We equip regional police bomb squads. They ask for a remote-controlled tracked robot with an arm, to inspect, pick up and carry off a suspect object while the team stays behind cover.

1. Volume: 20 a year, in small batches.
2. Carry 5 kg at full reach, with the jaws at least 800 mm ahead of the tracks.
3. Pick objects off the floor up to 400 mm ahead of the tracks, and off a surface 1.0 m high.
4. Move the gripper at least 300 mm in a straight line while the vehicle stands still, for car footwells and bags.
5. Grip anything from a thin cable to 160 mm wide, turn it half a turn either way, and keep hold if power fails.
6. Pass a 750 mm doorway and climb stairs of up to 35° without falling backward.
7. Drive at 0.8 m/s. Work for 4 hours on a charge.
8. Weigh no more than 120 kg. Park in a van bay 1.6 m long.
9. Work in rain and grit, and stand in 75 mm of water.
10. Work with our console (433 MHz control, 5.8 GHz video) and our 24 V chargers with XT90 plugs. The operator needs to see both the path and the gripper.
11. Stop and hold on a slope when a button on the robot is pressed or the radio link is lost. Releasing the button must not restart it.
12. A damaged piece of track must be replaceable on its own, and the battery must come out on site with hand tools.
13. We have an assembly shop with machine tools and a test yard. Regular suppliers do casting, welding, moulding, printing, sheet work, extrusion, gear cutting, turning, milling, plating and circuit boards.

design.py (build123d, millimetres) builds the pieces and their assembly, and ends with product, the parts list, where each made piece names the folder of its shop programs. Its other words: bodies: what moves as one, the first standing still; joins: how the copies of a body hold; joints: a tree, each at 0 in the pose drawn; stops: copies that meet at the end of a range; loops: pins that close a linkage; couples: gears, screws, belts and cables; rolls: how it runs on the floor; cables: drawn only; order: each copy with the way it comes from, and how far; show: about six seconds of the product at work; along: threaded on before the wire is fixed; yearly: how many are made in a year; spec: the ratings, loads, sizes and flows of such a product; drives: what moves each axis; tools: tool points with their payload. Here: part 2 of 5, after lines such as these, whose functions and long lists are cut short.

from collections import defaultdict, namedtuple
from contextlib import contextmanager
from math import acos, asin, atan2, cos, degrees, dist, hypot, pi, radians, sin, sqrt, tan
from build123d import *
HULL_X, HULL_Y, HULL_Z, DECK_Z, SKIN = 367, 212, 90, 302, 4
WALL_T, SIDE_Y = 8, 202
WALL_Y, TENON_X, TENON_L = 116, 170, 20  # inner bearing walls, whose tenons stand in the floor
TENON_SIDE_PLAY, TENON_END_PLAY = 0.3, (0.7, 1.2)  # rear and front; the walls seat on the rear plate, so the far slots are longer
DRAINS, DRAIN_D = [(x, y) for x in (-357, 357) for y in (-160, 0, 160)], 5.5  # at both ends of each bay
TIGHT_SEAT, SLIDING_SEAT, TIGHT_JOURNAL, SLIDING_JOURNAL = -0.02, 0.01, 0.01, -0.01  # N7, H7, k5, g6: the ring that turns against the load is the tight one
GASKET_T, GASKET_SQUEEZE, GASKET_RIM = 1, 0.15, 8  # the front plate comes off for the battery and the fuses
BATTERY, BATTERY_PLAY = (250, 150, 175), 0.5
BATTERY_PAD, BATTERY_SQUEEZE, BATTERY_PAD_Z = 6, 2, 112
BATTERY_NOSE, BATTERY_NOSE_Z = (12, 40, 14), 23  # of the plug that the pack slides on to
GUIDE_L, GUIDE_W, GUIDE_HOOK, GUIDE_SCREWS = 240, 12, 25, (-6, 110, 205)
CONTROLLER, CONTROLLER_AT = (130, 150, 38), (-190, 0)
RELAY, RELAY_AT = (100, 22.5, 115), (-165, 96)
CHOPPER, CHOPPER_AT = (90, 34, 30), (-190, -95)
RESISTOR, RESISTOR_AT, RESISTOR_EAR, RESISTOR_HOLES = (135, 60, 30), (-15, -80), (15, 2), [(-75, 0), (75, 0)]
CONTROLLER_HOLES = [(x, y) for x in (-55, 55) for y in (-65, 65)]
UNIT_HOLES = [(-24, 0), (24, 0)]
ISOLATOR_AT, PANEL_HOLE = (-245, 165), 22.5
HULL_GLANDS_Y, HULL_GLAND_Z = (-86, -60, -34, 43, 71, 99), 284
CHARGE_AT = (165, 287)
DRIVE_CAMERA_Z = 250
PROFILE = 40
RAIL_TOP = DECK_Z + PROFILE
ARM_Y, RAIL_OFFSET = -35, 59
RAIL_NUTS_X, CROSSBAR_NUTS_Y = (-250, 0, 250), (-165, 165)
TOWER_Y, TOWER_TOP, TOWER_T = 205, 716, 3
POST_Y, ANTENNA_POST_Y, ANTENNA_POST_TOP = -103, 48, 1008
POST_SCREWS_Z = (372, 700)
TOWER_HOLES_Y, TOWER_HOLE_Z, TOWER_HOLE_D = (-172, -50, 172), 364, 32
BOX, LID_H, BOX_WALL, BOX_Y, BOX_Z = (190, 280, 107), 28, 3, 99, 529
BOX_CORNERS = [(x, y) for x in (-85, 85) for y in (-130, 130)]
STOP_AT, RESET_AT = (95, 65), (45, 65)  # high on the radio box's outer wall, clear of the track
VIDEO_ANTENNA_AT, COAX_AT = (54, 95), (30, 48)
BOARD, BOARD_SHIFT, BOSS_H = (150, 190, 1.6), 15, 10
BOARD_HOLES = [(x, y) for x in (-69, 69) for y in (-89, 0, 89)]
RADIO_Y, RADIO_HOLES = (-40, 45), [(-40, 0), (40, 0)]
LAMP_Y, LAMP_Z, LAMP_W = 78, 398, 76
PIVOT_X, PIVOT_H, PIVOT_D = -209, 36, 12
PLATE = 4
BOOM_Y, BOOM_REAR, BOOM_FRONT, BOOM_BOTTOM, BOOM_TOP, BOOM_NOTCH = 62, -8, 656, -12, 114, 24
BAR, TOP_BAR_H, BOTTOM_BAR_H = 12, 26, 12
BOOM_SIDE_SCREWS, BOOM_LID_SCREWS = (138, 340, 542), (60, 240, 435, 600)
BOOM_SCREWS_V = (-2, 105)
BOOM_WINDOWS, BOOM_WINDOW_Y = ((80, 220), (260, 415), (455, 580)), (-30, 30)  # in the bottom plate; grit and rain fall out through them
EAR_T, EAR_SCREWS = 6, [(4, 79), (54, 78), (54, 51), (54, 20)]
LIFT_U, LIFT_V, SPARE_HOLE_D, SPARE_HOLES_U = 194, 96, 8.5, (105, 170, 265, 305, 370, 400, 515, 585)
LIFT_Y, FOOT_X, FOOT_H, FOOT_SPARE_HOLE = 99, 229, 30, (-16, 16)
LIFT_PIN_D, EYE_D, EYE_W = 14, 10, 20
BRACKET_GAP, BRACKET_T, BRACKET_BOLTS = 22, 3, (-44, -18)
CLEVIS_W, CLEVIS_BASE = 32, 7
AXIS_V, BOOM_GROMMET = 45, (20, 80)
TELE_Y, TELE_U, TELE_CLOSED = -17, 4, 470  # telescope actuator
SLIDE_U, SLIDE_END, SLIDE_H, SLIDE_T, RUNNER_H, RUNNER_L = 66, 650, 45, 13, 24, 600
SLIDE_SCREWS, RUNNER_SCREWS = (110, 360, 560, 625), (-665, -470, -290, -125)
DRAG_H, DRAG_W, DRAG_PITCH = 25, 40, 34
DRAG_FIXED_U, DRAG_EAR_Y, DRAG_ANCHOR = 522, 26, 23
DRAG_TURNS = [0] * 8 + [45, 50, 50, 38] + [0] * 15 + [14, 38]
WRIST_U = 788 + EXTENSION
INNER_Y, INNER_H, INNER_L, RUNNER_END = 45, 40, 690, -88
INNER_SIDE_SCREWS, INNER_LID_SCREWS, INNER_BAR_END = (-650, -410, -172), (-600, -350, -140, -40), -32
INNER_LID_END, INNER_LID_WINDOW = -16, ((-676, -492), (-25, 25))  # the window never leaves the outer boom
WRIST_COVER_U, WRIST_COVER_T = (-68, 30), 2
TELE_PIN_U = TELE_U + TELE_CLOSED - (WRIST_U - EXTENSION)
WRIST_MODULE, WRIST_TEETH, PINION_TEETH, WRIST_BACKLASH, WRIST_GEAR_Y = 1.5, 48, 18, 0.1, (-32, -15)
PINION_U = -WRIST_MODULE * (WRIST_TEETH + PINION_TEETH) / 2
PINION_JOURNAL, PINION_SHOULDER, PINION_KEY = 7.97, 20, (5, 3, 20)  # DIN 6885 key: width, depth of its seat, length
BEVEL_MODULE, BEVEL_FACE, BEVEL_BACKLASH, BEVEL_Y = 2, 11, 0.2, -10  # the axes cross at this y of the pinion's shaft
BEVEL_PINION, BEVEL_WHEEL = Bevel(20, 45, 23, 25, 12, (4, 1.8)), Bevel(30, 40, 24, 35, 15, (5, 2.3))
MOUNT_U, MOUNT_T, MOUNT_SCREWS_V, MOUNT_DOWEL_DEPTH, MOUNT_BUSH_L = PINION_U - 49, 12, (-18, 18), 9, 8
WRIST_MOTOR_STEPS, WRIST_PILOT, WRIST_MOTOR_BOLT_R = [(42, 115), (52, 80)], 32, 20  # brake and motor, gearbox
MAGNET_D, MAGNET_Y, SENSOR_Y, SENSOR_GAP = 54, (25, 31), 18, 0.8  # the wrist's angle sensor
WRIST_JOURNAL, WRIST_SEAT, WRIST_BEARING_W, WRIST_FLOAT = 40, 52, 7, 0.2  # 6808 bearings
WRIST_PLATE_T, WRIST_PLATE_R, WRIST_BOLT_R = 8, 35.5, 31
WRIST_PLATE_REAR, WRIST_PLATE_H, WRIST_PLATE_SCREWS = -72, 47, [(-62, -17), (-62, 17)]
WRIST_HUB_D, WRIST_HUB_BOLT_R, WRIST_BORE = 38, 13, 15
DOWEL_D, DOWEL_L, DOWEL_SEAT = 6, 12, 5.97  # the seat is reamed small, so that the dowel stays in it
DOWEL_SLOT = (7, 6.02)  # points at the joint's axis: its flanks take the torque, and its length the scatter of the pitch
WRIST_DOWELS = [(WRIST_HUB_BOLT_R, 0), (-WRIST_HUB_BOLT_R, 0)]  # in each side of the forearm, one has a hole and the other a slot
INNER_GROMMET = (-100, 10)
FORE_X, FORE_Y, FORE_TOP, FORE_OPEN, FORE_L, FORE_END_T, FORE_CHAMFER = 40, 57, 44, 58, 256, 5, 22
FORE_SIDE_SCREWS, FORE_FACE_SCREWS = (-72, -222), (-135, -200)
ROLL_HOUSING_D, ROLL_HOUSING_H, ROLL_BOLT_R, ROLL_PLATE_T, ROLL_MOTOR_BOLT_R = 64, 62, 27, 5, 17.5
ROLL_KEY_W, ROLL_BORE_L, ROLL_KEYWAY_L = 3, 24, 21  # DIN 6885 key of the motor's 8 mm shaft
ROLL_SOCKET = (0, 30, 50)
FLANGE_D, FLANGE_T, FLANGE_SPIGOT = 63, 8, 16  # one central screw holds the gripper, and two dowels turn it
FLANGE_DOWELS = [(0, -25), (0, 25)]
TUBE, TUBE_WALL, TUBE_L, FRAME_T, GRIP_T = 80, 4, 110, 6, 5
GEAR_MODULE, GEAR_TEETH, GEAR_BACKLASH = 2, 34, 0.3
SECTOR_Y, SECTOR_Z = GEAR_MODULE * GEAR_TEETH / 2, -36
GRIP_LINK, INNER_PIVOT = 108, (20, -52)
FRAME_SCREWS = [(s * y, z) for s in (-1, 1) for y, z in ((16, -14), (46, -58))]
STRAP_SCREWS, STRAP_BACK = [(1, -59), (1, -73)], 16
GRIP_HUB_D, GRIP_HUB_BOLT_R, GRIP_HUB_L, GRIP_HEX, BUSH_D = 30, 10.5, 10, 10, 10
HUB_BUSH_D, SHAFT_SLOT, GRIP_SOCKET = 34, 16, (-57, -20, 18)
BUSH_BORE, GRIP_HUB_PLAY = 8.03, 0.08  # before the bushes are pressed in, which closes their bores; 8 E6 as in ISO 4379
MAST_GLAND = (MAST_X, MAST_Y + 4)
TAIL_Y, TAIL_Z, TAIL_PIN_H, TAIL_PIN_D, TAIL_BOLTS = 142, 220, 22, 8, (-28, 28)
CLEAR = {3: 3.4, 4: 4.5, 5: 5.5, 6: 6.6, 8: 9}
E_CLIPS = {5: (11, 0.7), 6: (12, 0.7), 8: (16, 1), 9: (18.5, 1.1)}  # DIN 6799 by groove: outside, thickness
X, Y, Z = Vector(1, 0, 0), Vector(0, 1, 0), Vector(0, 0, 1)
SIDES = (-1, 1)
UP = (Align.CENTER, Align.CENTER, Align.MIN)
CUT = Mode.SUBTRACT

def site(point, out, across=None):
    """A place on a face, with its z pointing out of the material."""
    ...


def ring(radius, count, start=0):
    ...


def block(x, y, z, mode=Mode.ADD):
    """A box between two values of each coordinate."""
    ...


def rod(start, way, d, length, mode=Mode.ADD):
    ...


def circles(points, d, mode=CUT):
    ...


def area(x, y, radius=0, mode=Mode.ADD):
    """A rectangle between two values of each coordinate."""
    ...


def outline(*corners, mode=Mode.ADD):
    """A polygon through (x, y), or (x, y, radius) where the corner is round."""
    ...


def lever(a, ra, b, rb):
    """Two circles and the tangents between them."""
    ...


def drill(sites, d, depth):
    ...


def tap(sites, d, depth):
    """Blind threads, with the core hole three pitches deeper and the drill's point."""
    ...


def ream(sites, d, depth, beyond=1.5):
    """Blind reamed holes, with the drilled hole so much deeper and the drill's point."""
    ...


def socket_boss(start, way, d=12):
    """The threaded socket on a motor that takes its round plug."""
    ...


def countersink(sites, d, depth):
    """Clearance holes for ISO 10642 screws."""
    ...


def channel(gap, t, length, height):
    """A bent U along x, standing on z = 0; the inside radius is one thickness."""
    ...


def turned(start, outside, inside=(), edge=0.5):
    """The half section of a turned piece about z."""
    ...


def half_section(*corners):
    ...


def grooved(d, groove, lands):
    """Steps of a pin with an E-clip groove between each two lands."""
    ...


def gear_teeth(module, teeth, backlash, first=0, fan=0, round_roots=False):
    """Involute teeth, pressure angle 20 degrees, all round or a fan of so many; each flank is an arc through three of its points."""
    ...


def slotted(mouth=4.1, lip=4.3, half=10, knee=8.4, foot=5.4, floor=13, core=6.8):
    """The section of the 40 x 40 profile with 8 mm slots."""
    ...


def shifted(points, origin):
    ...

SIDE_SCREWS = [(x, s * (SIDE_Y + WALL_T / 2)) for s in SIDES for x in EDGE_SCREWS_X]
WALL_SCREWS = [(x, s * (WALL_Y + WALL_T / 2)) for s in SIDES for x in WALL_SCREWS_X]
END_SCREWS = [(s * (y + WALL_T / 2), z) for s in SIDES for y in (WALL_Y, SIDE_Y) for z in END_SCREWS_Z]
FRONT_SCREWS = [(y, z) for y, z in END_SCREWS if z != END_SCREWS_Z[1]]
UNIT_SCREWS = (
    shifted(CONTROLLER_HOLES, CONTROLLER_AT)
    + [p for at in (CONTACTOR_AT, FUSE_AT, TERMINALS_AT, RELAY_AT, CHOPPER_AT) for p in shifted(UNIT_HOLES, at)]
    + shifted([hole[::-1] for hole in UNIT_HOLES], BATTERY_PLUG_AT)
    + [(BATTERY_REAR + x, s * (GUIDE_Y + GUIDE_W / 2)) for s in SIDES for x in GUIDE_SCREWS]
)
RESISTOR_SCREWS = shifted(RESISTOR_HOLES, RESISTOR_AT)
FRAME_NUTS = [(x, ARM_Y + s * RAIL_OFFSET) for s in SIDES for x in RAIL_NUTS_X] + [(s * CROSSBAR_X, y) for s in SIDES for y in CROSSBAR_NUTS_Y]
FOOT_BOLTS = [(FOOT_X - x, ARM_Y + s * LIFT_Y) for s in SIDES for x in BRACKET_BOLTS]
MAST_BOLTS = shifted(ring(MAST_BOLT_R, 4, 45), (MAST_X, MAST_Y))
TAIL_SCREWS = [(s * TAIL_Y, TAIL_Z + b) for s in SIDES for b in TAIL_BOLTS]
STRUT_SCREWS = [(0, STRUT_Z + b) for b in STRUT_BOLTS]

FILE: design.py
def make_floor():
    with BuildPart() as floor:
        with BuildSketch():
            Rectangle(2 * HULL_X, 2 * HULL_Y)
            circles(DRAINS, DRAIN_D)
            for end, play in zip(SIDES, TENON_END_PLAY):
                with Locations(*[(end * TENON_X, s * (WALL_Y + WALL_T / 2)) for s in SIDES]):
                    Rectangle(TENON_L + play, WALL_T + TENON_SIDE_PLAY, mode=CUT)
        extrude(amount=SKIN)
        countersink([site((x, y, 0), -Z) for x, y in SIDE_SCREWS + WALL_SCREWS + UNIT_SCREWS + RESISTOR_SCREWS], 4, SKIN)
    return floor.part


def make_deck():
    with BuildPart() as deck:
        with BuildSketch():
            Rectangle(2 * HULL_X, 2 * HULL_Y)
            circles(FRAME_NUTS + FOOT_BOLTS, CLEAR[6])
            circles(MAST_BOLTS, CLEAR[5])
            circles([MAST_GLAND], 16)
            circles([ISOLATOR_AT], PANEL_HOLE)
        extrude(amount=SKIN)
        countersink([Pos(x, y, SKIN) for x, y in SIDE_SCREWS], 4, SKIN)
    return deck.part


def end_blank(way, screws):
    """The front or rear plate: its outer face is x = 0, and z counts from the hull's underside."""
    with BuildPart() as plate:
        block((0, -way * SKIN), (-HULL_Y, HULL_Y), (0, DECK_Z - HULL_Z))
        countersink([site((0, y, z - HULL_Z), way * X) for y, z in screws], 4, SKIN)
    return plate.part


def make_front_plate():
    with BuildPart() as plate:
        add(end_blank(1, FRONT_SCREWS))
        drill([site((0, s * 9, DRIVE_CAMERA_Z - HULL_Z), X) for s in SIDES], CLEAR[3], SKIN)
        drill([site((0, 0, 130 - HULL_Z), X)], 6, SKIN)  # a spare hole, shut by a screw
    return plate.part


def make_rear_plate():
    with BuildPart() as plate:
        add(end_blank(-1, END_SCREWS))
        drill([site((0, y, z - HULL_Z), -X) for y, z in TAIL_SCREWS + STRUT_SCREWS], CLEAR[6], SKIN)
        drill([site((0, y, HULL_GLAND_Z - HULL_Z), -X) for y in HULL_GLANDS_Y], 16, SKIN)
        drill([site((0, CHARGE_AT[0] + s * 17, CHARGE_AT[1] - HULL_Z), -X) for s in SIDES], 3, SKIN)
        with BuildSketch(Plane.YZ):
            with Locations((CHARGE_AT[0], CHARGE_AT[1] - HULL_Z)):
                RectangleRounded(22, 12, 2)
        extrude(amount=SKIN, mode=CUT)
    return plate.part


def make_front_gasket():
    """A window for each bay; z counts from the hull's underside."""
    height, lap = DECK_Z - HULL_Z, 4
    flank = (WALL_Y + WALL_T + lap, SIDE_Y - lap)
    with BuildPart() as gasket:
        with BuildSketch(Plane.YZ):
            area((-HULL_Y, HULL_Y), (0, height))
            for y in ((-flank[1], -flank[0]), (lap - WALL_Y, WALL_Y - lap), flank):
                area(y, (GASKET_RIM, height - GASKET_RIM), 4, CUT)
            circles([(y, z - HULL_Z) for y, z in FRONT_SCREWS], CLEAR[4])
        extrude(amount=-GASKET_T)
    return gasket.part


def make_battery_guide():
    """The pack slides along y = 0, past a lead-in, until it meets the hook at x = 0."""
    with BuildPart() as guide:
        with BuildSketch():
            outline((-GUIDE_W, -GUIDE_HOOK, 3), (0, -GUIDE_HOOK), (0, 0), (GUIDE_L - 25, 0), (GUIDE_L, 6), (GUIDE_L, GUIDE_W), (-GUIDE_W, GUIDE_W, 3))
            circles([(x, GUIDE_W / 2) for x in GUIDE_SCREWS], 4)
        extrude(amount=WALL_T / 2, both=True)
    return guide.part


def make_battery_bar():
    """From wall to wall above the pack."""
    with BuildPart() as bar:
        Box(BAR, 2 * WALL_Y, BAR)
        tap([site((0, s * WALL_Y, 0), s * Y) for s in SIDES], 5, 10)
    return bar.part


def make_battery_pad():
    with BuildPart() as pad:
        with BuildSketch():
            RectangleRounded(BATTERY[1] - 14, 24, 6)
        extrude(amount=BATTERY_PAD)
    return pad.part


def make_battery():
    """Its socket lies in the rear face x = 0, and a grip in the front face."""
    depth, width, height = BATTERY_NOSE
    with BuildPart() as pack:
        block((0, BATTERY[0]), (-BATTERY[1] / 2, BATTERY[1] / 2), (0, BATTERY[2]))
        fillet(pack.edges(), 3)
        with Locations((0, 0, BATTERY_NOSE_Z)):
            Box(2 * depth, width + 0.4, height + 0.4, mode=CUT)
        block((BATTERY[0] - 30, BATTERY[0]), (-50, 50), (85, 115), CUT)
        block((BATTERY[0] - 30, BATTERY[0] - 10), (-50, 50), (85, 135), CUT)
    return pack.part


def make_battery_plug():
    depth, width, height = BATTERY_NOSE
    with BuildPart() as plug:
        with BuildSketch():
            RectangleRounded(26, 64, 5)
        extrude(amount=36)
        with Locations((13, 0, BATTERY_NOSE_Z)):
            Box(2 * depth, width, height)
        chamfer(plug.edges().group_by(Axis.X)[-1], 2)
        drill([site((x, y, 0), -Z) for y, x in UNIT_HOLES], 4, 10)
    return plug.part


def make_drive_controller():
    length, width, height = CONTROLLER
    with BuildPart() as unit:
        Box(length, width, height - 14, align=UP)
        with GridLocations(0, 10, 1, 11):
            Box(length - 40, 3, height, align=UP)
        for s in SIDES:
            block((s * (length / 2 - 14), s * length / 2), (-60, 60), (0, height - 4))
        drill([site((x, y, 0), -Z) for x, y in CONTROLLER_HOLES], 4, 10)
    return unit.part


def make_floor_unit(kind):
    """The contactor, the fuse in its holder, or the terminal block."""
    with BuildPart() as unit:
        with BuildSketch():
            RectangleRounded(64, 26, 5)
        extrude(amount=12)
        if kind == "contactor":
            Cylinder(19, 56, align=UP)
            for s in SIDES:
                rod((s * 9, 0, 56), Z, 8, 10)
        elif kind == "fuse":
            block((-14, 14), (-9, 9), (12, 24))
            for s in SIDES:
                rod((s * 22, 0, 12), Z, 8, 12)
        else:
            with GridLocations(8, 0, 7, 1):
                Box(7, 24, 30, align=UP)
        drill([site((x, y, 0), -Z) for x, y in UNIT_HOLES], 4, 10)
    return unit.part


def make_safety_relay():
    """On its screw foot, with two tiers of terminals at each end."""
    length, width, height = RELAY
    with BuildPart() as relay:
        Box(length, width, height - 12, align=UP)
        Box(length - 30, width, height, align=UP)
        drill([site((x, y, 0), -Z) for x, y in UNIT_HOLES], 4, 10)
    return relay.part


def make_brake_chopper():
    with BuildPart() as chopper:
        Box(*CHOPPER, align=UP)
        chamfer(chopper.edges().group_by(Axis.Z)[-1], 2)
        drill([site((x, y, 0), -Z) for x, y in UNIT_HOLES], 4, 10)
    return chopper.part


def make_brake_resistor():
    """The floor takes its heat."""
    (length, width, height), (ear, t) = RESISTOR, RESISTOR_EAR
    with BuildPart() as resistor:
        Box(length + 2 * ear, width, t, align=UP)
        Box(length, width, height - 3, align=UP)
        with GridLocations(0, 8, 1, 7):
            Box(length, 3, height, align=UP)
        drill([Pos(x, y, t) for x, y in RESISTOR_HOLES], CLEAR[4], t)
    return resistor.part


def make_reset_button():
    with BuildPart() as button:
        revolve(half_section((0, -35), (9.5, -35), (9.5, -14), (11, -14), (11, 0), (14.5, 0), (14.5, 9, 1), (11, 9), (11, 7), (0, 7)), Axis.Z)
    return button.part


def make_stop_button():
    with BuildPart() as button:
        revolve(half_section((0, -45), (9.5, -45), (9.5, -14), (11, -14), (11, 0), (15, 0), (15, 8), (9, 8), (9, 15), (20, 15), (20, 27, 8), (0, 29)), Axis.Z)
    return button.part


def make_isolator():
    with BuildPart() as switch:
        revolve(half_section((0, -45), (9.5, -45), (9.5, -14), (11, -14), (11, 0), (19, 0), (17, 12), (0, 12)), Axis.Z)
        block((-4, 4), (-18, 18), (12, 26))
    return switch.part


def make_charge_socket():
    with BuildPart() as socket:
        with BuildSketch():
            SlotOverall(43, 16)
            circles([(s * 17, 0) for s in SIDES], CLEAR[3])
        extrude(amount=3)
        with BuildSketch(Plane.XY.offset(-12)):
            RectangleRounded(21.4, 11.4, 2)
        extrude(amount=26)
        drill([Pos(s * 5.5, 0, 14) for s in SIDES], 4.5, 9)
    return socket.part


def make_drive_camera():
    with BuildPart() as camera:
        Box(28, 26, 20, align=UP)
        chamfer(camera.edges().filter_by(Axis.Z), 2)
        rod((0, 0, 20), Z, 15, 12)
        drill([Pos(0, 0, 32)], 10, 2)
        drill([site((s * 9, 0, 0), -Z) for s in SIDES], 3, 8)
    return camera.part


# ================================================================ Deck frame and tower
def profile(length):
    with BuildPart() as bar:
        extrude(slotted(), length)
    return bar.part


def make_crossbar():
    return profile(2 * HULL_Y)


def make_rail():
    return profile(2 * (HULL_X - PROFILE))


def make_tower_post():
    return profile(TOWER_TOP - RAIL_TOP)


def make_antenna_post():
    with BuildPart() as post:
        add(profile(ANTENNA_POST_TOP - RAIL_TOP))
        drill([Pos(0, 0, ANTENNA_POST_TOP - RAIL_TOP)], 8, 16)
    return post.part


def make_post_cap():
    with BuildPart() as cap:
        with BuildSketch():
            RectangleRounded(PROFILE, PROFILE, 2.5)
            Circle(CLEAR[8] / 2, mode=CUT)
        extrude(amount=3)
    return cap.part


TOWER_BOLTS = [(y, DECK_Z + PROFILE / 2) for y in CROSSBAR_NUTS_Y] + [(y, z) for y in (POST_Y, ANTENNA_POST_Y) for z in POST_SCREWS_Z]
BOX_SIDE, BOX_END = BOX[0] / 2 - 1.5, BOX[1] / 2 - 1.5
BOX_SCREWS = [p for s in SIDES for p in shifted(BOX_CORNERS, (s * BOX_Y, BOX_Z))]


def make_tower_plate():
    with BuildPart() as plate:
        with BuildSketch(Plane.YZ):
            outline((-TOWER_Y, 0), (TOWER_Y, 0), (TOWER_Y, TOWER_TOP - DECK_Z, 10), (-TOWER_Y, TOWER_TOP - DECK_Z, 10))
            with Locations((0, -DECK_Z)):
                circles(TOWER_BOLTS, CLEAR[6])
                circles(BOX_SCREWS, CLEAR[5])
                circles([(y, TOWER_HOLE_Z) for y in TOWER_HOLES_Y], TOWER_HOLE_D)
        extrude(amount=-TOWER_T)
    return plate.part


def box_shell(height):
    """Walls with a round pillar in each corner, closed at z = 0."""
    width, length, _ = BOX
    with BuildPart() as shell:
        with BuildSketch():
            RectangleRounded(width - 3, length - 3, 8)
            circles(BOX_CORNERS, 20, Mode.ADD)
        extrude(amount=height)
        with BuildSketch(Plane.XY.offset(BOX_WALL)):
            RectangleRounded(width - 3 - 2 * BOX_WALL, length - 3 - 2 * BOX_WALL, 5)
            circles(BOX_CORNERS, 18)
        extrude(amount=height, mode=CUT)
    return shell.part


def make_box(glands, radio=False):
    with BuildPart() as box:
        add(box_shell(BOX[2]))
        with Locations(*[(x, y + BOARD_SHIFT) for x, y in BOARD_HOLES]):
            Cylinder(3.5, BOSS_H, align=UP)
        drill([Pos(x, y + BOARD_SHIFT, BOSS_H) for x, y in BOARD_HOLES], 3, 8)
        drill([site((x, y, 0), -Z) for x, y in BOX_CORNERS], 5, 14)
        drill([Pos(x, y, BOX[2]) for x, y in BOX_CORNERS], 4, 12)
        drill([site((x, -BOX_END, z), -Y) for x, z in glands], 16.2, BOX_WALL)
        if radio:
            drill([site((-BOX_SIDE, *place), -X) for place in (STOP_AT, RESET_AT)], PANEL_HOLE, BOX_WALL)
            drill([site((x, BOX_END, z), Y) for x, z in (VIDEO_ANTENNA_AT, COAX_AT)], 6.2, BOX_WALL)
    return box.part


def make_box_lid():
    """Its crown is z = 0; the screws lie sunk in the corners."""
    with BuildPart() as lid:
        add(box_shell(LID_H))
        chamfer(lid.edges().group_by(Axis.Z)[0], 2)
        corners = [site((x, y, 0), -Z) for x, y in BOX_CORNERS]
        drill(corners, 12, LID_H - 6)
        drill(corners, CLEAR[4], LID_H)
        with Locations(*[(1.06 * x, 1.04 * y) for x, y in BOX_CORNERS]):
            Cylinder(14, 10, align=UP, mode=CUT)
    return lid.part


def make_arm_board():
    with BuildPart() as board:
        with BuildSketch():
            Rectangle(*BOARD[:2])
            circles(BOARD_HOLES, 3.2)
        extrude(amount=BOARD[2])
    return board.part


def make_radio_plate():
    with BuildPart() as plate:
        with BuildSketch():
            RectangleRounded(*BOARD[:2], 4)
            circles(BOARD_HOLES + [p for y in RADIO_Y for p in shifted(RADIO_HOLES, (0, y))], CLEAR[3])
        extrude(amount=2)
    return plate.part


def make_radio(width):
    with BuildPart() as radio:
        Box(100, width, 18, align=UP)
        with GridLocations(8, 0, 11, 1):
            Box(2, width - 10, 24, align=UP)
        rod((30, width / 2, 9), Y, 6, 9)
        drill([site((x, y, 0), -Z) for x, y in RADIO_HOLES], 3, 8)
    return radio.part


def make_whip_antenna():
    with BuildPart() as whip:
        revolve(half_section((0, -15), (4, -15), (4, 0), (16, 0), (16, 3), (4, 16), (2.5, 24), (2.5, 75), (1, 76), (1, 135), (2.5, 136), (2.5, 235), (1, 236), (1, 258), (2, 259), (2, 265), (0, 265)), Axis.Z)
    return whip.part


def make_video_antenna():
    with BuildPart() as stem:
        revolve(turned(-8, [(6, 8), (9, 14), (5, 90)]), Axis.Z)
    return stem.part


def make_coax_bulkhead():
    with BuildPart() as bulkhead:
        revolve(turned(-8, [(6, 8), (9, 2), (6, 8)]), Axis.Z)
    return bulkhead.part


def make_video_antenna_cap():
    with BuildPart() as cap:
        revolve(half_section((0, 0), (5, 0), (16, 3, 3), (16, 17, 5), (0, 17)), Axis.Z)
    return cap.part


def make_lamp():
    """The beam runs along x; the fins stand behind the bezel."""
    half = LAMP_W / 2
    with BuildPart() as lamp:
        with BuildSketch(Plane.XZ):
            outline((-44, -36, 33), (24, -36, 4), (24, 36, 4), (-44, 36, 33))
        extrude(amount=half, both=True)
        with BuildSketch(Plane.YZ.offset(24)):
            RectangleRounded(64, 58, 8)
        extrude(amount=-10, mode=CUT)
        for z in range(-24, 25, 8):
            block((-45, -28 + abs(z) / 2), (-half + 4, half - 4), (z - 2, z + 2), CUT)
            block((z * z / 70 - 40, z * z / 70 - 34), (-half, half), (z - 2, z + 2), CUT)
        for y, z in ring(43, 4, 43):
            rod((24, y, z), X, 7, 2)
        drill([site((0, s * half, 0), s * Y) for s in SIDES], 6, 10)
    return lamp.part


def make_lamp_lens():
    with BuildPart() as lens:
        with BuildSketch(Plane.YZ.offset(14)):
            RectangleRounded(64, 58, 8)
        extrude(amount=7)
        for y, z in ring(20, 4, 43):
            with Locations(site((21, y, z), X)):
                Cone(12, 8, 2.5, align=UP)
    return lens.part


def make_lamp_bracket():
    height = LAMP_Z - RAIL_TOP
    with BuildPart() as bracket:
        add(channel(LAMP_W, 3, (-15, 15), height + 15))
        with BuildSketch(Plane.XZ):
            outline((-15, 0), (15, 0), (15, height + 15, 15), (-15, height + 15, 15))
            circles([(0, height)], CLEAR[6])
        extrude(amount=LAMP_W, both=True, mode=Mode.INTERSECT)
        drill([Pos(0, 0, 3)], CLEAR[6], 3)
    return bracket.part


# ================================================================ Shoulder and lift
def clevis(corners, pins, pin_d, bolts):
    """Two cheeks of the given outline on a base."""
    with BuildPart() as bracket:
        with BuildSketch(Plane.XZ):
            outline(*corners)
            circles(pins, pin_d)
        extrude(amount=CLEVIS_W / 2, both=True)
        block((corners[0][0], corners[1][0]), (-BRACKET_GAP / 2, BRACKET_GAP / 2), (CLEVIS_BASE, corners[2][1]), CUT)
        drill([Pos(x, 0, CLEVIS_BASE) for x in bolts], CLEAR[6], CLEVIS_BASE)
    return bracket.part


def pivot_bracket(height, pin):
    """Its cheeks rise to the pin at x = 0."""
    return clevis([(-56, 0), (12, 0), (12, height + 12, 11), (-4, height + 12, 11), (-56, 17, 2)], [(0, height)], pin, BRACKET_BOLTS)


def make_shoulder_bracket():
    return pivot_bracket(PIVOT_H, PIVOT_D)


def make_actuator_bracket():
    with BuildPart() as bracket:
        add(pivot_bracket(FOOT_H, EYE_D))
        drill([site((FOOT_SPARE_HOLE[0], CLEVIS_W / 2, FOOT_SPARE_HOLE[1]), Y)], CLEAR[6], CLEVIS_W)
    return bracket.part


BRACKET_W = BRACKET_GAP + 2 * BRACKET_T
SHOULDER_SPAN = 2 * RAIL_OFFSET + CLEVIS_W + 0.4


def clevis_pin(d, groove, span):
    """Its head bears on z = 0, and its clip lies span below."""
    steps = grooved(d - 0.05, groove, (2, span))
    with BuildPart() as pin:
        revolve(turned(-sum(length for _, length in steps), steps + [(d + 4, 2.5)]), Axis.Z)
    return pin.part


def make_shoulder_pin():
    steps = grooved(PIVOT_D - 0.05, 9, (3, SHOULDER_SPAN, 3))
    with BuildPart() as pin:
        revolve(turned(-sum(length for _, length in steps) / 2, steps), Axis.Z)
    return pin.part


def make_actuator_pin():
    return clevis_pin(EYE_D, 8, CLEVIS_W + 0.4)


def make_tail_pin():
    return clevis_pin(TAIL_PIN_D, 6, CLEVIS_W + 0.4)


def make_strut_pin():
    return clevis_pin(TAIL_PIN_D, 6, BRACKET_W + 0.4)


def make_shoulder_bush():
    """The flange bears on the ear at z = 0."""
    flange = RAIL_OFFSET + BRACKET_GAP / 2 - 0.2 - BOOM_Y - EAR_T
    with BuildPart() as bush:
        revolve(turned(-12, [(16.03, 12), (22, flange)], [(PIVOT_D, 12 + flange)], 0.3), Axis.Z)
    return bush.part


LIFT_STUB = EYE_W + 0.5
LIFT_SHOULDER = LIFT_Y - LIFT_STUB / 2


def make_lift_pin():
    with BuildPart() as pin:
        steps = [(EYE_D - 0.05, LIFT_STUB), (LIFT_PIN_D - 0.05, 2 * LIFT_SHOULDER), (EYE_D - 0.05, LIFT_STUB)]
        revolve(turned(-LIFT_SHOULDER - LIFT_STUB, steps), Axis.Z)
        tap([site((0, 0, s * (LIFT_SHOULDER + LIFT_STUB)), s * Z) for s in SIDES], 5, 11)
    return pin.part


def spacer(bore, outside, length):
    with BuildPart() as tube:
        revolve(turned(0, [(outside, length)], [(bore, length)], 0.3), Axis.Z)
    return tube.part


def make_lift_spacer():
    """Between the boom and an actuator's eye; the two centre the lift pin."""
    return spacer(LIFT_PIN_D + 0.5, 19, LIFT_SHOULDER - BOOM_Y)


def make_actuator(length, eye=Plane.XZ):
    """From the rear eye along x; the motor lies above the tube."""
    with BuildPart() as case:
        with BuildSketch(eye):
            outline((-10, -10, 9), (14, -10), (14, 10), (-10, 10, 9))
            Circle(EYE_D / 2, mode=CUT)
        extrude(amount=EYE_W / 2, both=True)
        with BuildSketch(Plane.YZ.offset(14)):
            area((-19, 19), (-19, 56), 12)
        extrude(amount=22)
        with BuildSketch(Plane.YZ.offset(36)):
            RectangleRounded(32, 34, 7)
            circles([(s * 16.5, z) for s in SIDES for z in (-6, 6)], 3)
        extrude(amount=length - 42)
        rod((length - 6, 0, 0), X, 29, 6)
        rod((36, 0, 36.5), X, 37, 76)
        rod((112, 0, 36.5), X, 12, 3)
        rod((16, 0, 0), X, 20.1, length, CUT)
    return case.part


def make_actuator_rod(length):
    """From the front eye back along x."""
    with BuildPart() as tube:
        rod((11, 0, 0), -X, 20, length + 11)
        chamfer(tube.edges().group_by(Axis.X)[-1], 1.5)
        drill([site((0, 10, 0), Y)], EYE_D, 20)
    return tube.part


# ================================================================ Outer boom
BOOM_INSIDE = BOOM_Y - PLATE
BOOM_BAR_Y = BOOM_INSIDE - BAR / 2
TOP_BAR_V = BOOM_TOP - PLATE - TOP_BAR_H / 2
BOTTOM_BAR_V = BOOM_BOTTOM + PLATE + BOTTOM_BAR_H / 2


def make_boom_side():
    with BuildPart() as side:
        with BuildSketch(Plane.XZ):
            outline((BOOM_NOTCH, BOOM_BOTTOM), (BOOM_FRONT, BOOM_BOTTOM), (BOOM_FRONT, BOOM_TOP), (BOOM_REAR, BOOM_TOP), (BOOM_REAR, BOOM_NOTCH), (BOOM_NOTCH, BOOM_NOTCH, 10))
            circles([(u, v) for u in BOOM_SIDE_SCREWS for v in BOOM_SCREWS_V] + [(TELE_U, AXIS_V)] + EAR_SCREWS, CLEAR[5])
            circles([(LIFT_U, LIFT_V)], LIFT_PIN_D)
            circles([(u, LIFT_V) for u in SPARE_HOLES_U], SPARE_HOLE_D)
            circles([(u, AXIS_V) for u in SLIDE_SCREWS], CLEAR[4])
        extrude(amount=PLATE / 2, both=True)
    return side.part


def make_boom_ear():
    with BuildPart() as ear:
        with BuildSketch(Plane.XZ):
            outline((-17, -17, 16), (72, -8, 28), (72, 108, 24), (-12, 108, 8))
            circles(EAR_SCREWS + [(TELE_U, AXIS_V)], CLEAR[5])
            Circle(8, mode=CUT)
        extrude(amount=EAR_T / 2, both=True)
    return ear.part


def boom_lid(rear, tapped=(), windows=()):
    with BuildPart() as lid:
        with BuildSketch():
            area((rear, BOOM_FRONT), (-BOOM_INSIDE, BOOM_INSIDE))
            circles([(u, s * BOOM_BAR_Y) for u in BOOM_LID_SCREWS for s in SIDES], CLEAR[5])
            if tapped:
                circles(tapped, 4)
            for u in windows:
                area(u, BOOM_WINDOW_Y, 15, CUT)
        extrude(amount=PLATE)
    return lid.part


def make_boom_top():
    return boom_lid(BOOM_REAR, [(DRAG_FIXED_U + DRAG_ANCHOR, s * DRAG_EAR_Y) for s in SIDES])


def make_boom_bottom():
    return boom_lid(BOOM_NOTCH, windows=BOOM_WINDOWS)


def make_boom_end():
    with BuildPart() as end:
        with BuildSketch(Plane.YZ):
            area((-BOOM_Y, BOOM_Y), (BOOM_NOTCH + 6, BOOM_TOP), 2)
            circles([(s * BOOM_BAR_Y, TOP_BAR_V) for s in SIDES], CLEAR[5])
            circles([BOOM_GROMMET], 16)
        extrude(amount=-PLATE)
    return end.part


def make_boom_top_bar():
    with BuildPart() as bar:
        with BuildSketch(Plane.XZ):
            area((BOOM_REAR, BOOM_FRONT), (-TOP_BAR_H / 2, TOP_BAR_H / 2))
            circles([(u, BOOM_SCREWS_V[1] - TOP_BAR_V) for u in BOOM_SIDE_SCREWS], 5)
            circles([(LIFT_U, LIFT_V - TOP_BAR_V)], LIFT_PIN_D + 1)  # the lift pin bears in the side plates alone
        extrude(amount=BAR / 2, both=True)
        tap([Pos(u, 0, TOP_BAR_H / 2) for u in BOOM_LID_SCREWS] + [site((BOOM_REAR, 0, 0), -X)], 5, 10)
    return bar.part


def corner_bar(span, height, across, upright):
    """A bar along x, tapped through from the side and from above."""
    with BuildPart() as bar:
        block(span, (-BAR / 2, BAR / 2), (-height / 2, height / 2))
        drill([site((u, BAR / 2, 0), Y) for u in across], 5, BAR)
        drill([Pos(u, 0, height / 2) for u in upright], 5, height)
    return bar.part


def make_boom_bottom_bar():
    return corner_bar((BOOM_NOTCH, BOOM_FRONT), BOTTOM_BAR_H, BOOM_SIDE_SCREWS, BOOM_LID_SCREWS)


def telescope_pin(half):
    """Between two side plates, with a clip each side of the actuator's eye."""
    span, groove = EYE_W + 0.4, E_CLIPS[8][1] + 0.05
    near = half + TELE_Y - span / 2 - groove
    with BuildPart() as pin:
        revolve(turned(-half, grooved(EYE_D - 0.05, 8, (near, span, near - 2 * TELE_Y))), Axis.Z)
        tap([site((0, 0, s * half), s * Z) for s in SIDES], 5, 8)
    return pin.part


def make_telescope_rear_pin():
    return telescope_pin(BOOM_INSIDE)


def make_telescope_front_pin():
    return telescope_pin(INNER_Y - PLATE)


def make_slide():
    """The outer member of the ball slide, with its back on y = 0."""
    half, groove = SLIDE_H / 2, RUNNER_H / 2 + 0.05
    with BuildPart() as slide:
        block((SLIDE_U, SLIDE_END), (0, SLIDE_T - 2), (-half, half))
        block((SLIDE_U + 4, SLIDE_END), (4, SLIDE_T), (-groove, groove), CUT)
        drill([site((u, 0, 0), -Y) for u in SLIDE_SCREWS], 4, 4)
        drill([site((WRIST_U + TELE_PIN_U, 0, 0), -Y)], 12, 4)
    return slide.part

def make_slide_runner():
    """The inner member, with its back on y = 0."""
    with BuildPart() as runner:
        block((RUNNER_END - RUNNER_L, RUNNER_END), (0, SLIDE_T - 4.1), (-RUNNER_H / 2, RUNNER_H / 2))
        block((RUNNER_END - RUNNER_L, RUNNER_END - 3), (4, SLIDE_T), (2.5 - RUNNER_H / 2, RUNNER_H / 2 - 2.5), CUT)
        drill([site((u, 0, 0), -Y) for u in RUNNER_SCREWS], 4, 4)
        drill([site((TELE_PIN_U, 0, 0), -Y)], 12, 4)
        block((RUNNER_END - 24, RUNNER_END - 18), (0, 4), (-4, 4), CUT)
    return runner.part


def drag_path():
    """The pins of the drag chain, from the fixed end back round the bend and forward to the inner boom."""
    points, heading = [(DRAG_FIXED_U, BOOM_TOP + DRAG_H / 2 + 0.1)], 180
    for turn in DRAG_TURNS:
        heading -= turn
        points.append((points[-1][0] + DRAG_PITCH * cos(radians(heading)), points[-1][1] + DRAG_PITCH * sin(radians(heading))))
    return points


DRAG_PINS, DRAG_INNER = drag_path(), DRAG_W / 2 - 2.2


def make_drag_link(outer):
    """Two cheeks and two cross bars, from one pin along x to the next."""
    half, r = DRAG_W / 2 if outer else DRAG_INNER, DRAG_H / 2
    with BuildPart() as link:
        with BuildSketch(Plane.XZ):
            with Locations((DRAG_PITCH / 2, 0)):
                SlotCenterToCenter(DRAG_PITCH, DRAG_H)
        extrude(amount=half, both=True)
        with BuildSketch(Plane.XZ):
            area((-r, DRAG_PITCH + r), (-r, r))
            for s in SIDES:
                area((r + 0.5, DRAG_PITCH - r - 0.5), sorted((s * r, s * (r - 3))), mode=CUT)
        extrude(amount=half - 2, both=True, mode=CUT)
        for x in (0, DRAG_PITCH):
            for s in SIDES:
                if outer:
                    drill([site((x, s * half, 0), s * Y)], 7.2, 2)
                    drill([site((x, s * half, 0), s * Y)], 17, 0.5)
                else:
                    rod((x, s * half, 0), s * Y, 7, 1.2)
    return link.part


def drag_bracket(height, foot):
    """Its pins lie on the y axis, the given height above its foot."""
    r = DRAG_H / 2
    with BuildPart() as bracket:
        with BuildSketch(Plane.XZ):
            Circle(r - 0.5)
            outline((foot - 10, -height), (foot + 10, -height), (foot + 10, 0), (0, r - 0.5), (-10, 0))
        extrude(amount=DRAG_INNER, both=True)
        block((-r, foot + r), (2 - DRAG_INNER, DRAG_INNER - 2), (-height, r), CUT)
        block((foot - 10, foot + 10), (-DRAG_EAR_Y - 5, DRAG_EAR_Y + 5), (-height, 3 - height))
        drill([Pos(foot, s * DRAG_EAR_Y, 3 - height) for s in SIDES], CLEAR[4], 3)
        for s in SIDES:
            rod((0, s * DRAG_INNER, 0), s * Y, 7, 1.2)
    return bracket.part


def make_drag_chain_anchor():
    return drag_bracket(DRAG_PINS[0][1] - BOOM_TOP, DRAG_ANCHOR)


def make_drag_chain_shoe():
    return drag_bracket(DRAG_PINS[-1][1] - AXIS_V - INNER_H - WRIST_COVER_T, 0)


# ================================================================ Inner boom and wrist
INNER_INSIDE = INNER_Y - PLATE
INNER_BAR = (INNER_INSIDE - BAR / 2, INNER_H - PLATE - BAR / 2)
MOUNT_MIDDLE = MOUNT_U + MOUNT_T / 2
WRIST_COVER_SCREWS = [(INNER_LID_SCREWS[-1], s * INNER_BAR[0]) for s in SIDES]
SHOE_SCREWS = [(DRAG_PINS[-1][0] - WRIST_U, s * DRAG_EAR_Y) for s in SIDES]


def make_inner_side():
    """Its outer face is y = 0; it is symmetric about the boom's axis, so one piece serves both sides."""
    with BuildPart() as side:
        with BuildSketch(Plane.XZ):
            outline((-INNER_L, -INNER_H), (INNER_H, -INNER_H, INNER_H), (INNER_H, INNER_H, INNER_H), (-INNER_L, INNER_H))
            circles([(u, s * INNER_BAR[1]) for u in INNER_SIDE_SCREWS for s in SIDES] + WRIST_PLATE_SCREWS, CLEAR[5])
            circles([(u, 0) for u in RUNNER_SCREWS], CLEAR[4])
            circles([(MOUNT_MIDDLE, 0)], DOWEL_D)
            Circle(WRIST_SEAT / 2 - 2.5, mode=CUT)  # its rim stops the bearing's outer ring
        extrude(amount=-PLATE)
        countersink([site((u, 0, v), -Y) for u, v in ring(WRIST_BOLT_R, 3)], 4, PLATE)
        countersink([site((TELE_PIN_U, 0, 0), -Y)] + [site((MOUNT_MIDDLE, 0, v), -Y) for v in MOUNT_SCREWS_V], 5, PLATE)
    return side.part


def inner_lid(top):
    with BuildPart() as lid:
        with BuildSketch():
            area((-INNER_L, INNER_LID_END), (-INNER_INSIDE, INNER_INSIDE))
            area(*INNER_LID_WINDOW, 10, CUT)
            circles([(u, s * INNER_BAR[0]) for u in INNER_LID_SCREWS for s in SIDES], CLEAR[5])
            if top:
                circles(SHOE_SCREWS, 4)
                circles([INNER_GROMMET], 16)
        extrude(amount=PLATE)
    return lid.part


def make_inner_top():
    return inner_lid(True)


def make_inner_bottom():
    return inner_lid(False)


def make_wrist_cover():
    """It lies over the wrist gear, under the top lid's two front screws and the drag chain's shoe."""
    with BuildPart() as cover:
        with BuildSketch():
            area(WRIST_COVER_U, (-INNER_Y, INNER_Y), 3)
            circles(WRIST_COVER_SCREWS, CLEAR[5])
            circles(SHOE_SCREWS, CLEAR[4])
        extrude(amount=WRIST_COVER_T)
    return cover.part


def make_inner_bar():
    return corner_bar((-INNER_L, INNER_BAR_END), BAR, INNER_SIDE_SCREWS, INNER_LID_SCREWS)


WRIST_PLATE_Y = INNER_INSIDE - WRIST_PLATE_T
WRIST_BEARING_Y = INNER_INSIDE - WRIST_FLOAT - WRIST_BEARING_W
WRIST_SOCKET, WRIST_MOTOR_SCREWS = (0, 33, -150), ring(WRIST_MOTOR_BOLT_R, 4, 45)
WRIST_SHAFT = (PINION_U - BEVEL_PINION.mounting - MOUNT_U, BEVEL_PINION.length - 0.5)  # its collar, and the seat of the bevel pinion
WHEEL_BACK = BEVEL_Y + BEVEL_WHEEL.mounting
PINION_KEY_Y = WHEEL_BACK - BEVEL_WHEEL.length / 2
SENSOR_SCREWS = [(s * WRIST_BOLT_R * sin(radians(18)), WRIST_BOLT_R * cos(radians(18))) for s in SIDES]
SENSOR_SOCKET, SENSOR_PLUG_D = (-13, SENSOR_Y + 5, 29.5), 8


def make_wrist_motor():
    """Planetary gearbox, motor and brake behind the mounting face."""
    x, y, z = WRIST_SOCKET
    with BuildPart() as motor:
        revolve(turned(-sum(length for _, length in WRIST_MOTOR_STEPS), WRIST_MOTOR_STEPS + [(WRIST_PILOT - 0.03, 3)]), Axis.Z)
        block((x - 9, x + 9), (0, y + 8), (z - 20, z))
        socket_boss(WRIST_SOCKET, Z)
        drill([Pos(0, 0, 3)], 15.1, 18)
        drill([Pos(x, y, 0) for x, y in WRIST_MOTOR_SCREWS], 5, 10)
    return motor.part


def make_wrist_motor_shaft():
    """With its DIN 6885 key, and a thread in its end."""
    (collar, seat), d, (width, depth) = WRIST_SHAFT, BEVEL_PINION.bore, BEVEL_PINION.keyway
    with BuildPart() as shaft:
        revolve(turned(-15, [(15, 15 + collar), (d - 0.02, seat)]), Axis.Z)
        block((0, d / 2 + depth - 0.3), (0.01 - width / 2, width / 2 - 0.01), (collar + 2, collar + 18))
        drill([Pos(0, 0, collar + seat)], 5, 12)
    return shaft.part


def bevel_gear(gear, mate):
    """Its apex is the origin and its hub points down. Each gap has the involute flanks of the back cone's spur gear, and runs toward the apex."""
    m, cone, reach = BEVEL_MODULE, atan2(gear.teeth, mate.teeth), BEVEL_MODULE * hypot(gear.teeth, mate.teeth) / 2
    toe, web, pitch = 1 - BEVEL_FACE / reach, gear.mounting - gear.length, reach * tan(cone)
    corner = lambda height, scale=1: (scale * (reach * sin(cone) + height * cos(cone)), scale * (height * sin(cone) - reach * cos(cone)))
    base = pitch * cos(radians(20))
    involute = lambda r: tan(acos(base / max(r, base))) - acos(base / max(r, base))
    half = lambda r: (pi * m + BEVEL_BACKLASH) / 4 / pitch + involute(r) - involute(pitch)
    with BuildPart(mode=Mode.PRIVATE) as gap:
        for scale in (toe - 0.05, 1.05):
            flank = lambda height, s: (scale * ((pitch + height * m) * cos(half(pitch + height * m)) - pitch), s * scale * (pitch + height * m) * sin(half(pitch + height * m)))
            x, z = corner(0, scale)
            with BuildSketch(Plane((x, 0, z), x_dir=(cos(cone), 0, sin(cone)), z_dir=(-sin(cone), 0, cos(cone)))):
                with BuildLine():
                    for s in SIDES:
                        ThreePointArc(*(flank(height, s) for height in (-0.7, 0, 1.2)))
                    Polyline(flank(-0.7, -1), flank(-1.25, -1), flank(-1.25, 1), flank(-0.7, 1))
                    Line(flank(1.2, -1), flank(1.2, 1))
                make_face()
        loft(ruled=True)
    hub, heel, front = (gear.hub - 0.05) / 2, corner(-2 * m), corner((reach * cos(cone) - web / toe) / sin(cone), toe)
    with BuildPart() as bevel:
        revolve(half_section((0, -gear.mounting), (hub - 0.5, -gear.mounting), (hub, 0.5 - gear.mounting), (hub, heel[1]), heel, corner(m), corner(m, toe), front, (0, -web)), Axis.Z)
        with PolarLocations(0, gear.teeth):
            add(gap.part, mode=CUT)
        drill([Pos(0, 0, -web)], gear.bore, gear.length)
        block((0, gear.bore / 2 + gear.keyway[1]), (-gear.keyway[0] / 2, gear.keyway[0] / 2), (-gear.mounting, -web), CUT)
    return bevel.part


def make_bevel_pinion():
    return bevel_gear(BEVEL_PINION, BEVEL_WHEEL)


def make_bevel_wheel():
    return bevel_gear(BEVEL_WHEEL, BEVEL_PINION)


def make_wrist_motor_mount():
    """Across the inner boom, with the motor's face on z = 0. One bore takes the motor's pilot and the bush."""
    edges = lambda xs: [site((x, s * INNER_INSIDE - BEVEL_Y, MOUNT_T / 2), s * Y) for s in SIDES for x in xs]
    with BuildPart() as mount:
        with BuildSketch():
            area((-WRIST_PLATE_H / 2, WRIST_PLATE_H / 2), (-INNER_INSIDE - BEVEL_Y, INNER_INSIDE - BEVEL_Y))
            Circle(WRIST_PILOT / 2, mode=CUT)
            circles(WRIST_MOTOR_SCREWS, CLEAR[5])
        extrude(amount=MOUNT_T)
        tap(edges(MOUNT_SCREWS_V), 5, 10)
        ream(edges([0]), DOWEL_SEAT, MOUNT_DOWEL_DEPTH, 0)
    return mount.part


def make_mount_bush():
    """The bevel pinion's hub runs in it, so that the motor's shaft is spared the teeth's side load."""
    return spacer(BEVEL_PINION.hub, WRIST_PILOT + 0.04, MOUNT_BUSH_L)


def wrist_pinion_blank():
    """Both ends run in bushes of the bearing plates, which set the mesh; the bevel wheel stands against its shoulder."""
    (near, far), end = WRIST_GEAR_Y, WRIST_PLATE_Y + GRIP_T
    steps = [(PINION_JOURNAL, end + near), (WRIST_MODULE * (PINION_TEETH + 2), far - near), (PINION_SHOULDER, WHEEL_BACK - BEVEL_WHEEL.length - far),
             (BEVEL_WHEEL.bore - 0.02, BEVEL_WHEEL.length), (PINION_JOURNAL, end - WHEEL_BACK)]
    with BuildPart() as blank:
        revolve(turned(-end, steps), Axis.Z)
    return blank.part


def make_wrist_pinion():
    width, depth, length = PINION_KEY
    with BuildPart() as pinion:
        add(wrist_pinion_blank())
        with BuildSketch(Plane.XY.offset(WRIST_GEAR_Y[0])):
            Circle(WRIST_MODULE * PINION_TEETH)
            add(gear_teeth(WRIST_MODULE, PINION_TEETH, WRIST_BACKLASH), mode=CUT)
        extrude(amount=WRIST_GEAR_Y[1] - WRIST_GEAR_Y[0], mode=CUT)
        with BuildSketch(Plane.YZ.offset(BEVEL_WHEEL.bore / 2 - depth)):
            with Locations((0, PINION_KEY_Y)):
                SlotOverall(length, width, rotation=90)
        extrude(amount=width, mode=CUT)
    return pinion.part


def make_wrist_sensor():
    """It stands on the left bearing plate and reads the ring magnet from outside."""
    u, _, _ = SENSOR_SOCKET
    with BuildPart() as head:
        with BuildSketch(Plane.XZ.offset(-WRIST_PLATE_Y)):
            area((u, -u), (MAGNET_D / 2 - 3, WRIST_PLATE_R))
            Circle(MAGNET_D / 2 + SENSOR_GAP, mode=CUT)
            circles(SENSOR_SCREWS, CLEAR[3])
        extrude(amount=WRIST_PLATE_Y - SENSOR_Y)
        socket_boss(SENSOR_SOCKET, -X, SENSOR_PLUG_D)
    return head.part


def make_wrist_bearing_plate():
    with BuildPart() as plate:
        with BuildSketch():
            area((WRIST_PLATE_REAR, 0), (-WRIST_PLATE_H / 2, WRIST_PLATE_H / 2), 6)
            Circle(WRIST_PLATE_R)
            Circle((WRIST_SEAT + SLIDING_SEAT) / 2, mode=CUT)
            circles([(PINION_U, 0)], BUSH_D)
            circles(WRIST_PLATE_SCREWS, 5)
            circles(ring(WRIST_BOLT_R, 3), 4)
            circles(SENSOR_SCREWS, 3)
        extrude(amount=WRIST_PLATE_T)
    return plate.part


def wrist_gear_blank():
    """Wheel and shaft in one, necked beside the bevel wheel; the ring magnet stands against a collar."""
    end, shoulder, tip = FORE_Y - PLATE, WRIST_JOURNAL + 4, WRIST_MODULE * (WRIST_TEETH + 2)
    stub = [(WRIST_HUB_D, end - WRIST_BEARING_Y - WRIST_BEARING_W), (WRIST_JOURNAL + TIGHT_JOURNAL, WRIST_BEARING_W)]
    (near, far), collar = WRIST_GEAR_Y, 2
    middle = [(shoulder, near + WRIST_BEARING_Y), (tip, far - near), (24, MAGNET_Y[0] - collar - far), (shoulder + 4, collar), (shoulder, WRIST_BEARING_Y - MAGNET_Y[0])]
    with BuildPart() as blank:
        revolve(turned(-end, stub + middle + stub[::-1], [(WRIST_BORE, 2 * end)]), Axis.Z)
        tap([site((x, y, s * end), s * Z) for s in SIDES for x, y in ring(WRIST_HUB_BOLT_R, 4, 45)], 5, 10)
        ream([site((x, y, s * end), s * Z) for s in SIDES for x, y in WRIST_DOWELS], DOWEL_SEAT, DOWEL_L - PLATE + 0.5)
    return blank.part


def make_wrist_gear():
    """Each side of the forearm is screwed and dowelled to one of its ends."""
    with BuildPart() as gear:
        add(wrist_gear_blank())
        with BuildSketch(Plane.XY.offset(WRIST_GEAR_Y[0])):
            Circle(WRIST_MODULE * WRIST_TEETH)
            add(gear_teeth(WRIST_MODULE, WRIST_TEETH, WRIST_BACKLASH), mode=CUT)
        extrude(amount=WRIST_GEAR_Y[1] - WRIST_GEAR_Y[0], mode=CUT)
    return gear.part


# ================================================================ Forearm
FORE_BAR = (FORE_X - PLATE - BAR / 2, FORE_Y - PLATE - BAR / 2)
FORE_CORNERS = [(a * FORE_BAR[0], b * FORE_BAR[1]) for a in SIDES for b in SIDES]


def make_forearm_side():
    with BuildPart() as side:
        with BuildSketch(Plane.XZ):
            edge = [(FORE_X, -FORE_L), (FORE_X, FORE_TOP - FORE_CHAMFER, 4), (FORE_X - FORE_CHAMFER, FORE_TOP, 4)]
            outline(*edge, *[(-p[0], *p[1:]) for p in edge[::-1]])
            circles(WRIST_DOWELS[:1], DOWEL_D)
            with Locations(WRIST_DOWELS[1]):
                SlotOverall(*DOWEL_SLOT, mode=CUT)
            circles([(s * FORE_BAR[0], z) for z in FORE_SIDE_SCREWS for s in SIDES] + ring(WRIST_HUB_BOLT_R, 4, 45), CLEAR[5])
        extrude(amount=PLATE / 2, both=True)
    return side.part


def make_forearm_face():
    with BuildPart() as face:
        with BuildSketch(Plane.YZ):
            area((PLATE - FORE_Y, FORE_Y - PLATE), (-FORE_L, -FORE_OPEN))
            circles([(s * FORE_BAR[1], z) for z in FORE_FACE_SCREWS for s in SIDES], CLEAR[5])
        extrude(amount=PLATE / 2, both=True)
    return face.part


def make_forearm_bar():
    with BuildPart() as bar:
        add(corner_bar((-FORE_L, -FORE_OPEN - 4), BAR, FORE_SIDE_SCREWS, FORE_FACE_SCREWS))
        tap([site((-FORE_L, 0, 0), -X)], 5, 13)
    return bar.part


def make_forearm_end():
    with BuildPart() as end:
        with BuildSketch():
            RectangleRounded(2 * FORE_X, 2 * FORE_Y, 2)
            Circle(18, mode=CUT)
        extrude(amount=FORE_END_T)
        countersink([site((x, y, 0), -Z) for x, y in FORE_CORNERS], 5, FORE_END_T)
        countersink([site((x, y, 0), -Z) for x, y in ring(ROLL_BOLT_R, 4, 45)], 4, FORE_END_T)
    return end.part


def make_roll_housing():
    """The lower bearing is held both ways, and the upper one floats."""
    with BuildPart() as housing:
        revolve(turned(0, [(ROLL_HOUSING_D, ROLL_HOUSING_H)], [(42 + SLIDING_SEAT, 12), (36, 11.5), (42 + SLIDING_SEAT, 12.5), (44, ROLL_HOUSING_H - 36)]), Axis.Z)
        tap([site((x, y, z), way) for x, y in ring(ROLL_BOLT_R, 4, 45) for z, way in ((0, -Z), (ROLL_HOUSING_H, Z))], 4, 9)
    return housing.part


def make_roll_shaft():
    """z = 0 is the flange's face."""
    shoulder = FORE_END_T + 1
    top = FLANGE_T + shoulder + ROLL_HOUSING_H - 2
    with BuildPart() as shaft:
        spigot = TUBE_WALL - 0.5
        steps = [(FLANGE_SPIGOT - 0.05, spigot), (FLANGE_D, FLANGE_T), (26, shoulder), (20 + TIGHT_JOURNAL, 33), (17.5, 3), (20, 12), (17.5, ROLL_HOUSING_H - 50)]
        revolve(turned(-spigot, steps), Axis.Z)
        tap([site((0, 0, -spigot), -Z)], 8, 20)
        ream([Pos(0, 0, top)], 8, ROLL_BORE_L)
        block((0, 5.4), (-ROLL_KEY_W / 2, ROLL_KEY_W / 2), (top - ROLL_KEYWAY_L, top), CUT)
        drill([site((10, 0, top - ROLL_KEYWAY_L), X)], 4.5, 10)  # the keyway runs out into it
        drill([Pos(x, y, FLANGE_T) for x, y in FLANGE_DOWELS], DOWEL_SEAT, FLANGE_T)
    return shaft.part


def make_bearing_spacer():
    """Between the inner rings, so that the nut's force passes the balls by."""
    return spacer(20.2, 26, 12)


def make_roll_motor_plate():
    with BuildPart() as plate:
        with BuildSketch():
            Circle(ROLL_HOUSING_D / 2)
            Circle(12.6, mode=CUT)
            circles(ring(ROLL_BOLT_R, 4, 45), CLEAR[4])
        extrude(amount=ROLL_PLATE_T)
        countersink([site((x, y, 0), -Z) for x, y in ring(ROLL_MOTOR_BOLT_R, 4)], 3, ROLL_PLATE_T)
    return plate.part


def make_roll_motor():
    """Gearbox, motor, brake and encoder above the mounting face."""
    with BuildPart() as motor:
        revolve(turned(-2, [(25, 2), (42, 52), (40, 50), (37, 20), (32, 12)]), Axis.Z)
        block((-9, 9), (0, ROLL_SOCKET[1] + 9), (ROLL_SOCKET[2] - 20, ROLL_SOCKET[2]))
        socket_boss(ROLL_SOCKET, Z)
        drill([site((0, 0, -2), -Z)], 8.1, 12)
        rod((0, 0, 6.9), Z, 12.1, 3.2, CUT)
        drill([site((x, y, 0), -Z) for x, y in ring(ROLL_MOTOR_BOLT_R, 4)], 3, 8)
    return motor.part


def make_roll_motor_shaft():
    with BuildPart() as shaft:
        rod((0, 0, 10), -Z, 7.97, 36)
        rod((0, 0, 10), -Z, 12, 3)
        block((0, 5.2), (0.01 - ROLL_KEY_W / 2, ROLL_KEY_W / 2 - 0.01), (-24, -8))
    return shaft.part


# ================================================================ Gripper
def make_gripper_tube():
    with BuildPart() as tube:
        with BuildSketch(Plane.XZ):
            area((-TUBE / 2, TUBE / 2), (-TUBE, 0), 5)
            area((TUBE_WALL - TUBE / 2, TUBE / 2 - TUBE_WALL), (TUBE_WALL - TUBE, -TUBE_WALL), 1, CUT)
        extrude(amount=TUBE_L / 2, both=True)
        drill([Pos()], FLANGE_SPIGOT, TUBE_WALL)
        with BuildSketch():  # the spigot centres the tube, so both dowels stand in slots
            with Locations(*FLANGE_DOWELS):
                SlotOverall(*DOWEL_SLOT, rotation=90)
        extrude(amount=-TUBE_WALL, mode=CUT)
        drill([site((0, 0, -TUBE), -Z)], 15, TUBE_WALL)  # the central screw and its key pass here
        block((TUBE / 2 - TUBE_WALL, TUBE / 2), (-TUBE_L / 2, -SECTOR_Y), (SECTOR_Z - SHAFT_SLOT / 2, SECTOR_Z + SHAFT_SLOT / 2), CUT)  # the motor slides in along it
        for s in SIDES:
            for y, z in FRAME_SCREWS:
                drill([site((s * TUBE / 2, y, z), s * X)], CLEAR[4] if s > 0 > y else 4, TUBE_WALL)
            for y in (-SECTOR_Y, SECTOR_Y):
                drill([site((s * TUBE / 2, y, SECTOR_Z), s * X)], GRIP_HUB_D + 1.5 if s > 0 > y else 7, TUBE_WALL)
    return tube.part


def make_frame_plate(driven=False):
    """Seen from outside, with the flange's face at y = 0."""
    pivot = (SECTOR_Y - INNER_PIVOT[0], SECTOR_Z + INNER_PIVOT[1])
    with BuildPart() as plate:
        with BuildSketch():
            side = [(TUBE_L / 2, 0, 3), (TUBE_L / 2, -66, 3), (26, -80, 5), (24, -100, 8)]
            outline(*side, *[(-p[0], *p[1:]) for p in side[::-1]])
            circles([(s * pivot[0], pivot[1]) for s in SIDES] + [(SECTOR_Y, SECTOR_Z)], 6)
            circles([(-SECTOR_Y, SECTOR_Z)], HUB_BUSH_D if driven else 6)
        extrude(amount=FRAME_T)
        countersink([Pos(y, z, FRAME_T) for y, z in FRAME_SCREWS], 4, FRAME_T)
    return plate.part


def make_driven_frame_plate():
    return make_frame_plate(True)


def make_grip_motor():
    """Its face lies on x = 0, and its shaft on the x axis: flange, planetary stage, worm stage, and the motor across them."""
    with BuildPart() as motor:
        for start, length in ((0, 10), (-43, 27)):
            with BuildSketch(Plane.YZ.offset(start)):
                area((-20, 28), (-30, 28), 5)
            extrude(amount=-length)
        rod((0, 0, 0), -X, 56, 28)
        rod((0, 0, 0), -X, 44, 43)
        rod((-56.5, 28, -8), Y, 27, 58)
        socket_boss(GRIP_SOCKET, -Y)
        drill([site((0, 0, 0), X)], 12.1, 20)
        drill([site((0, y + SECTOR_Y, z - SECTOR_Z), X) for y, z in FRAME_SCREWS if y < 0], 4, 10)
    return motor.part


def make_grip_motor_shaft():
    with BuildPart() as shaft:
        rod((0, 0, -20), Z, 12, 21)
        with BuildSketch():
            RegularPolygon(GRIP_HEX / 2 + 0.01, 6, major_radius=False)
        extrude(amount=GRIP_HUB_L + 1)
        drill([Pos(0, 0, GRIP_HUB_L + 1)], 4, 10)
    return shaft.part


def make_hub_bush():
    with BuildPart() as bush:
        revolve(turned(-0.9, [(HUB_BUSH_D + 3, 0.9), (HUB_BUSH_D + 0.05, FRAME_T)], [(GRIP_HUB_D, FRAME_T + 0.9)], 0.3), Axis.Z)
    return bush.part


def make_grip_hub():
    """Pressed on the motor's hexagon; it runs in a bush of the frame plate, which takes the jaw's load."""
    with BuildPart() as hub:
        revolve(turned(-GRIP_HUB_L, [(GRIP_HUB_D - GRIP_HUB_PLAY, GRIP_HUB_L)]), Axis.Z)
        with BuildSketch():
            RegularPolygon(GRIP_HEX / 2, 6, major_radius=False)
            circles(ring(GRIP_HUB_BOLT_R, 4, 45), 4, Mode.ADD)
        extrude(amount=-GRIP_HUB_L, mode=CUT)
    return hub.part


def sector(left=False, driven=False):
    """The outer link hangs along -y, and its teeth face the other jaw."""
    with BuildPart() as link:
        with BuildSketch():
            lever((0, 0), 20, (0, -GRIP_LINK), 13)
            add(gear_teeth(GEAR_MODULE, GEAR_TEETH, GEAR_BACKLASH, -8 + left * 180 / GEAR_TEETH, 11, round_roots=True))
            circles([(0, -GRIP_LINK)], 6)
            circles(STRAP_SCREWS, CLEAR[4])
            if driven:
                circles(ring(GRIP_HUB_BOLT_R, 4, 45) + [(0, 0)], 4.1)  # close holes, as the torque turns both ways
            else:
                Circle(BUSH_D / 2, mode=CUT)
        extrude(amount=GRIP_T / 2, both=True)
    return link.part


def make_driven_sector():
    return sector(driven=True)


def make_right_sector():
    return sector()
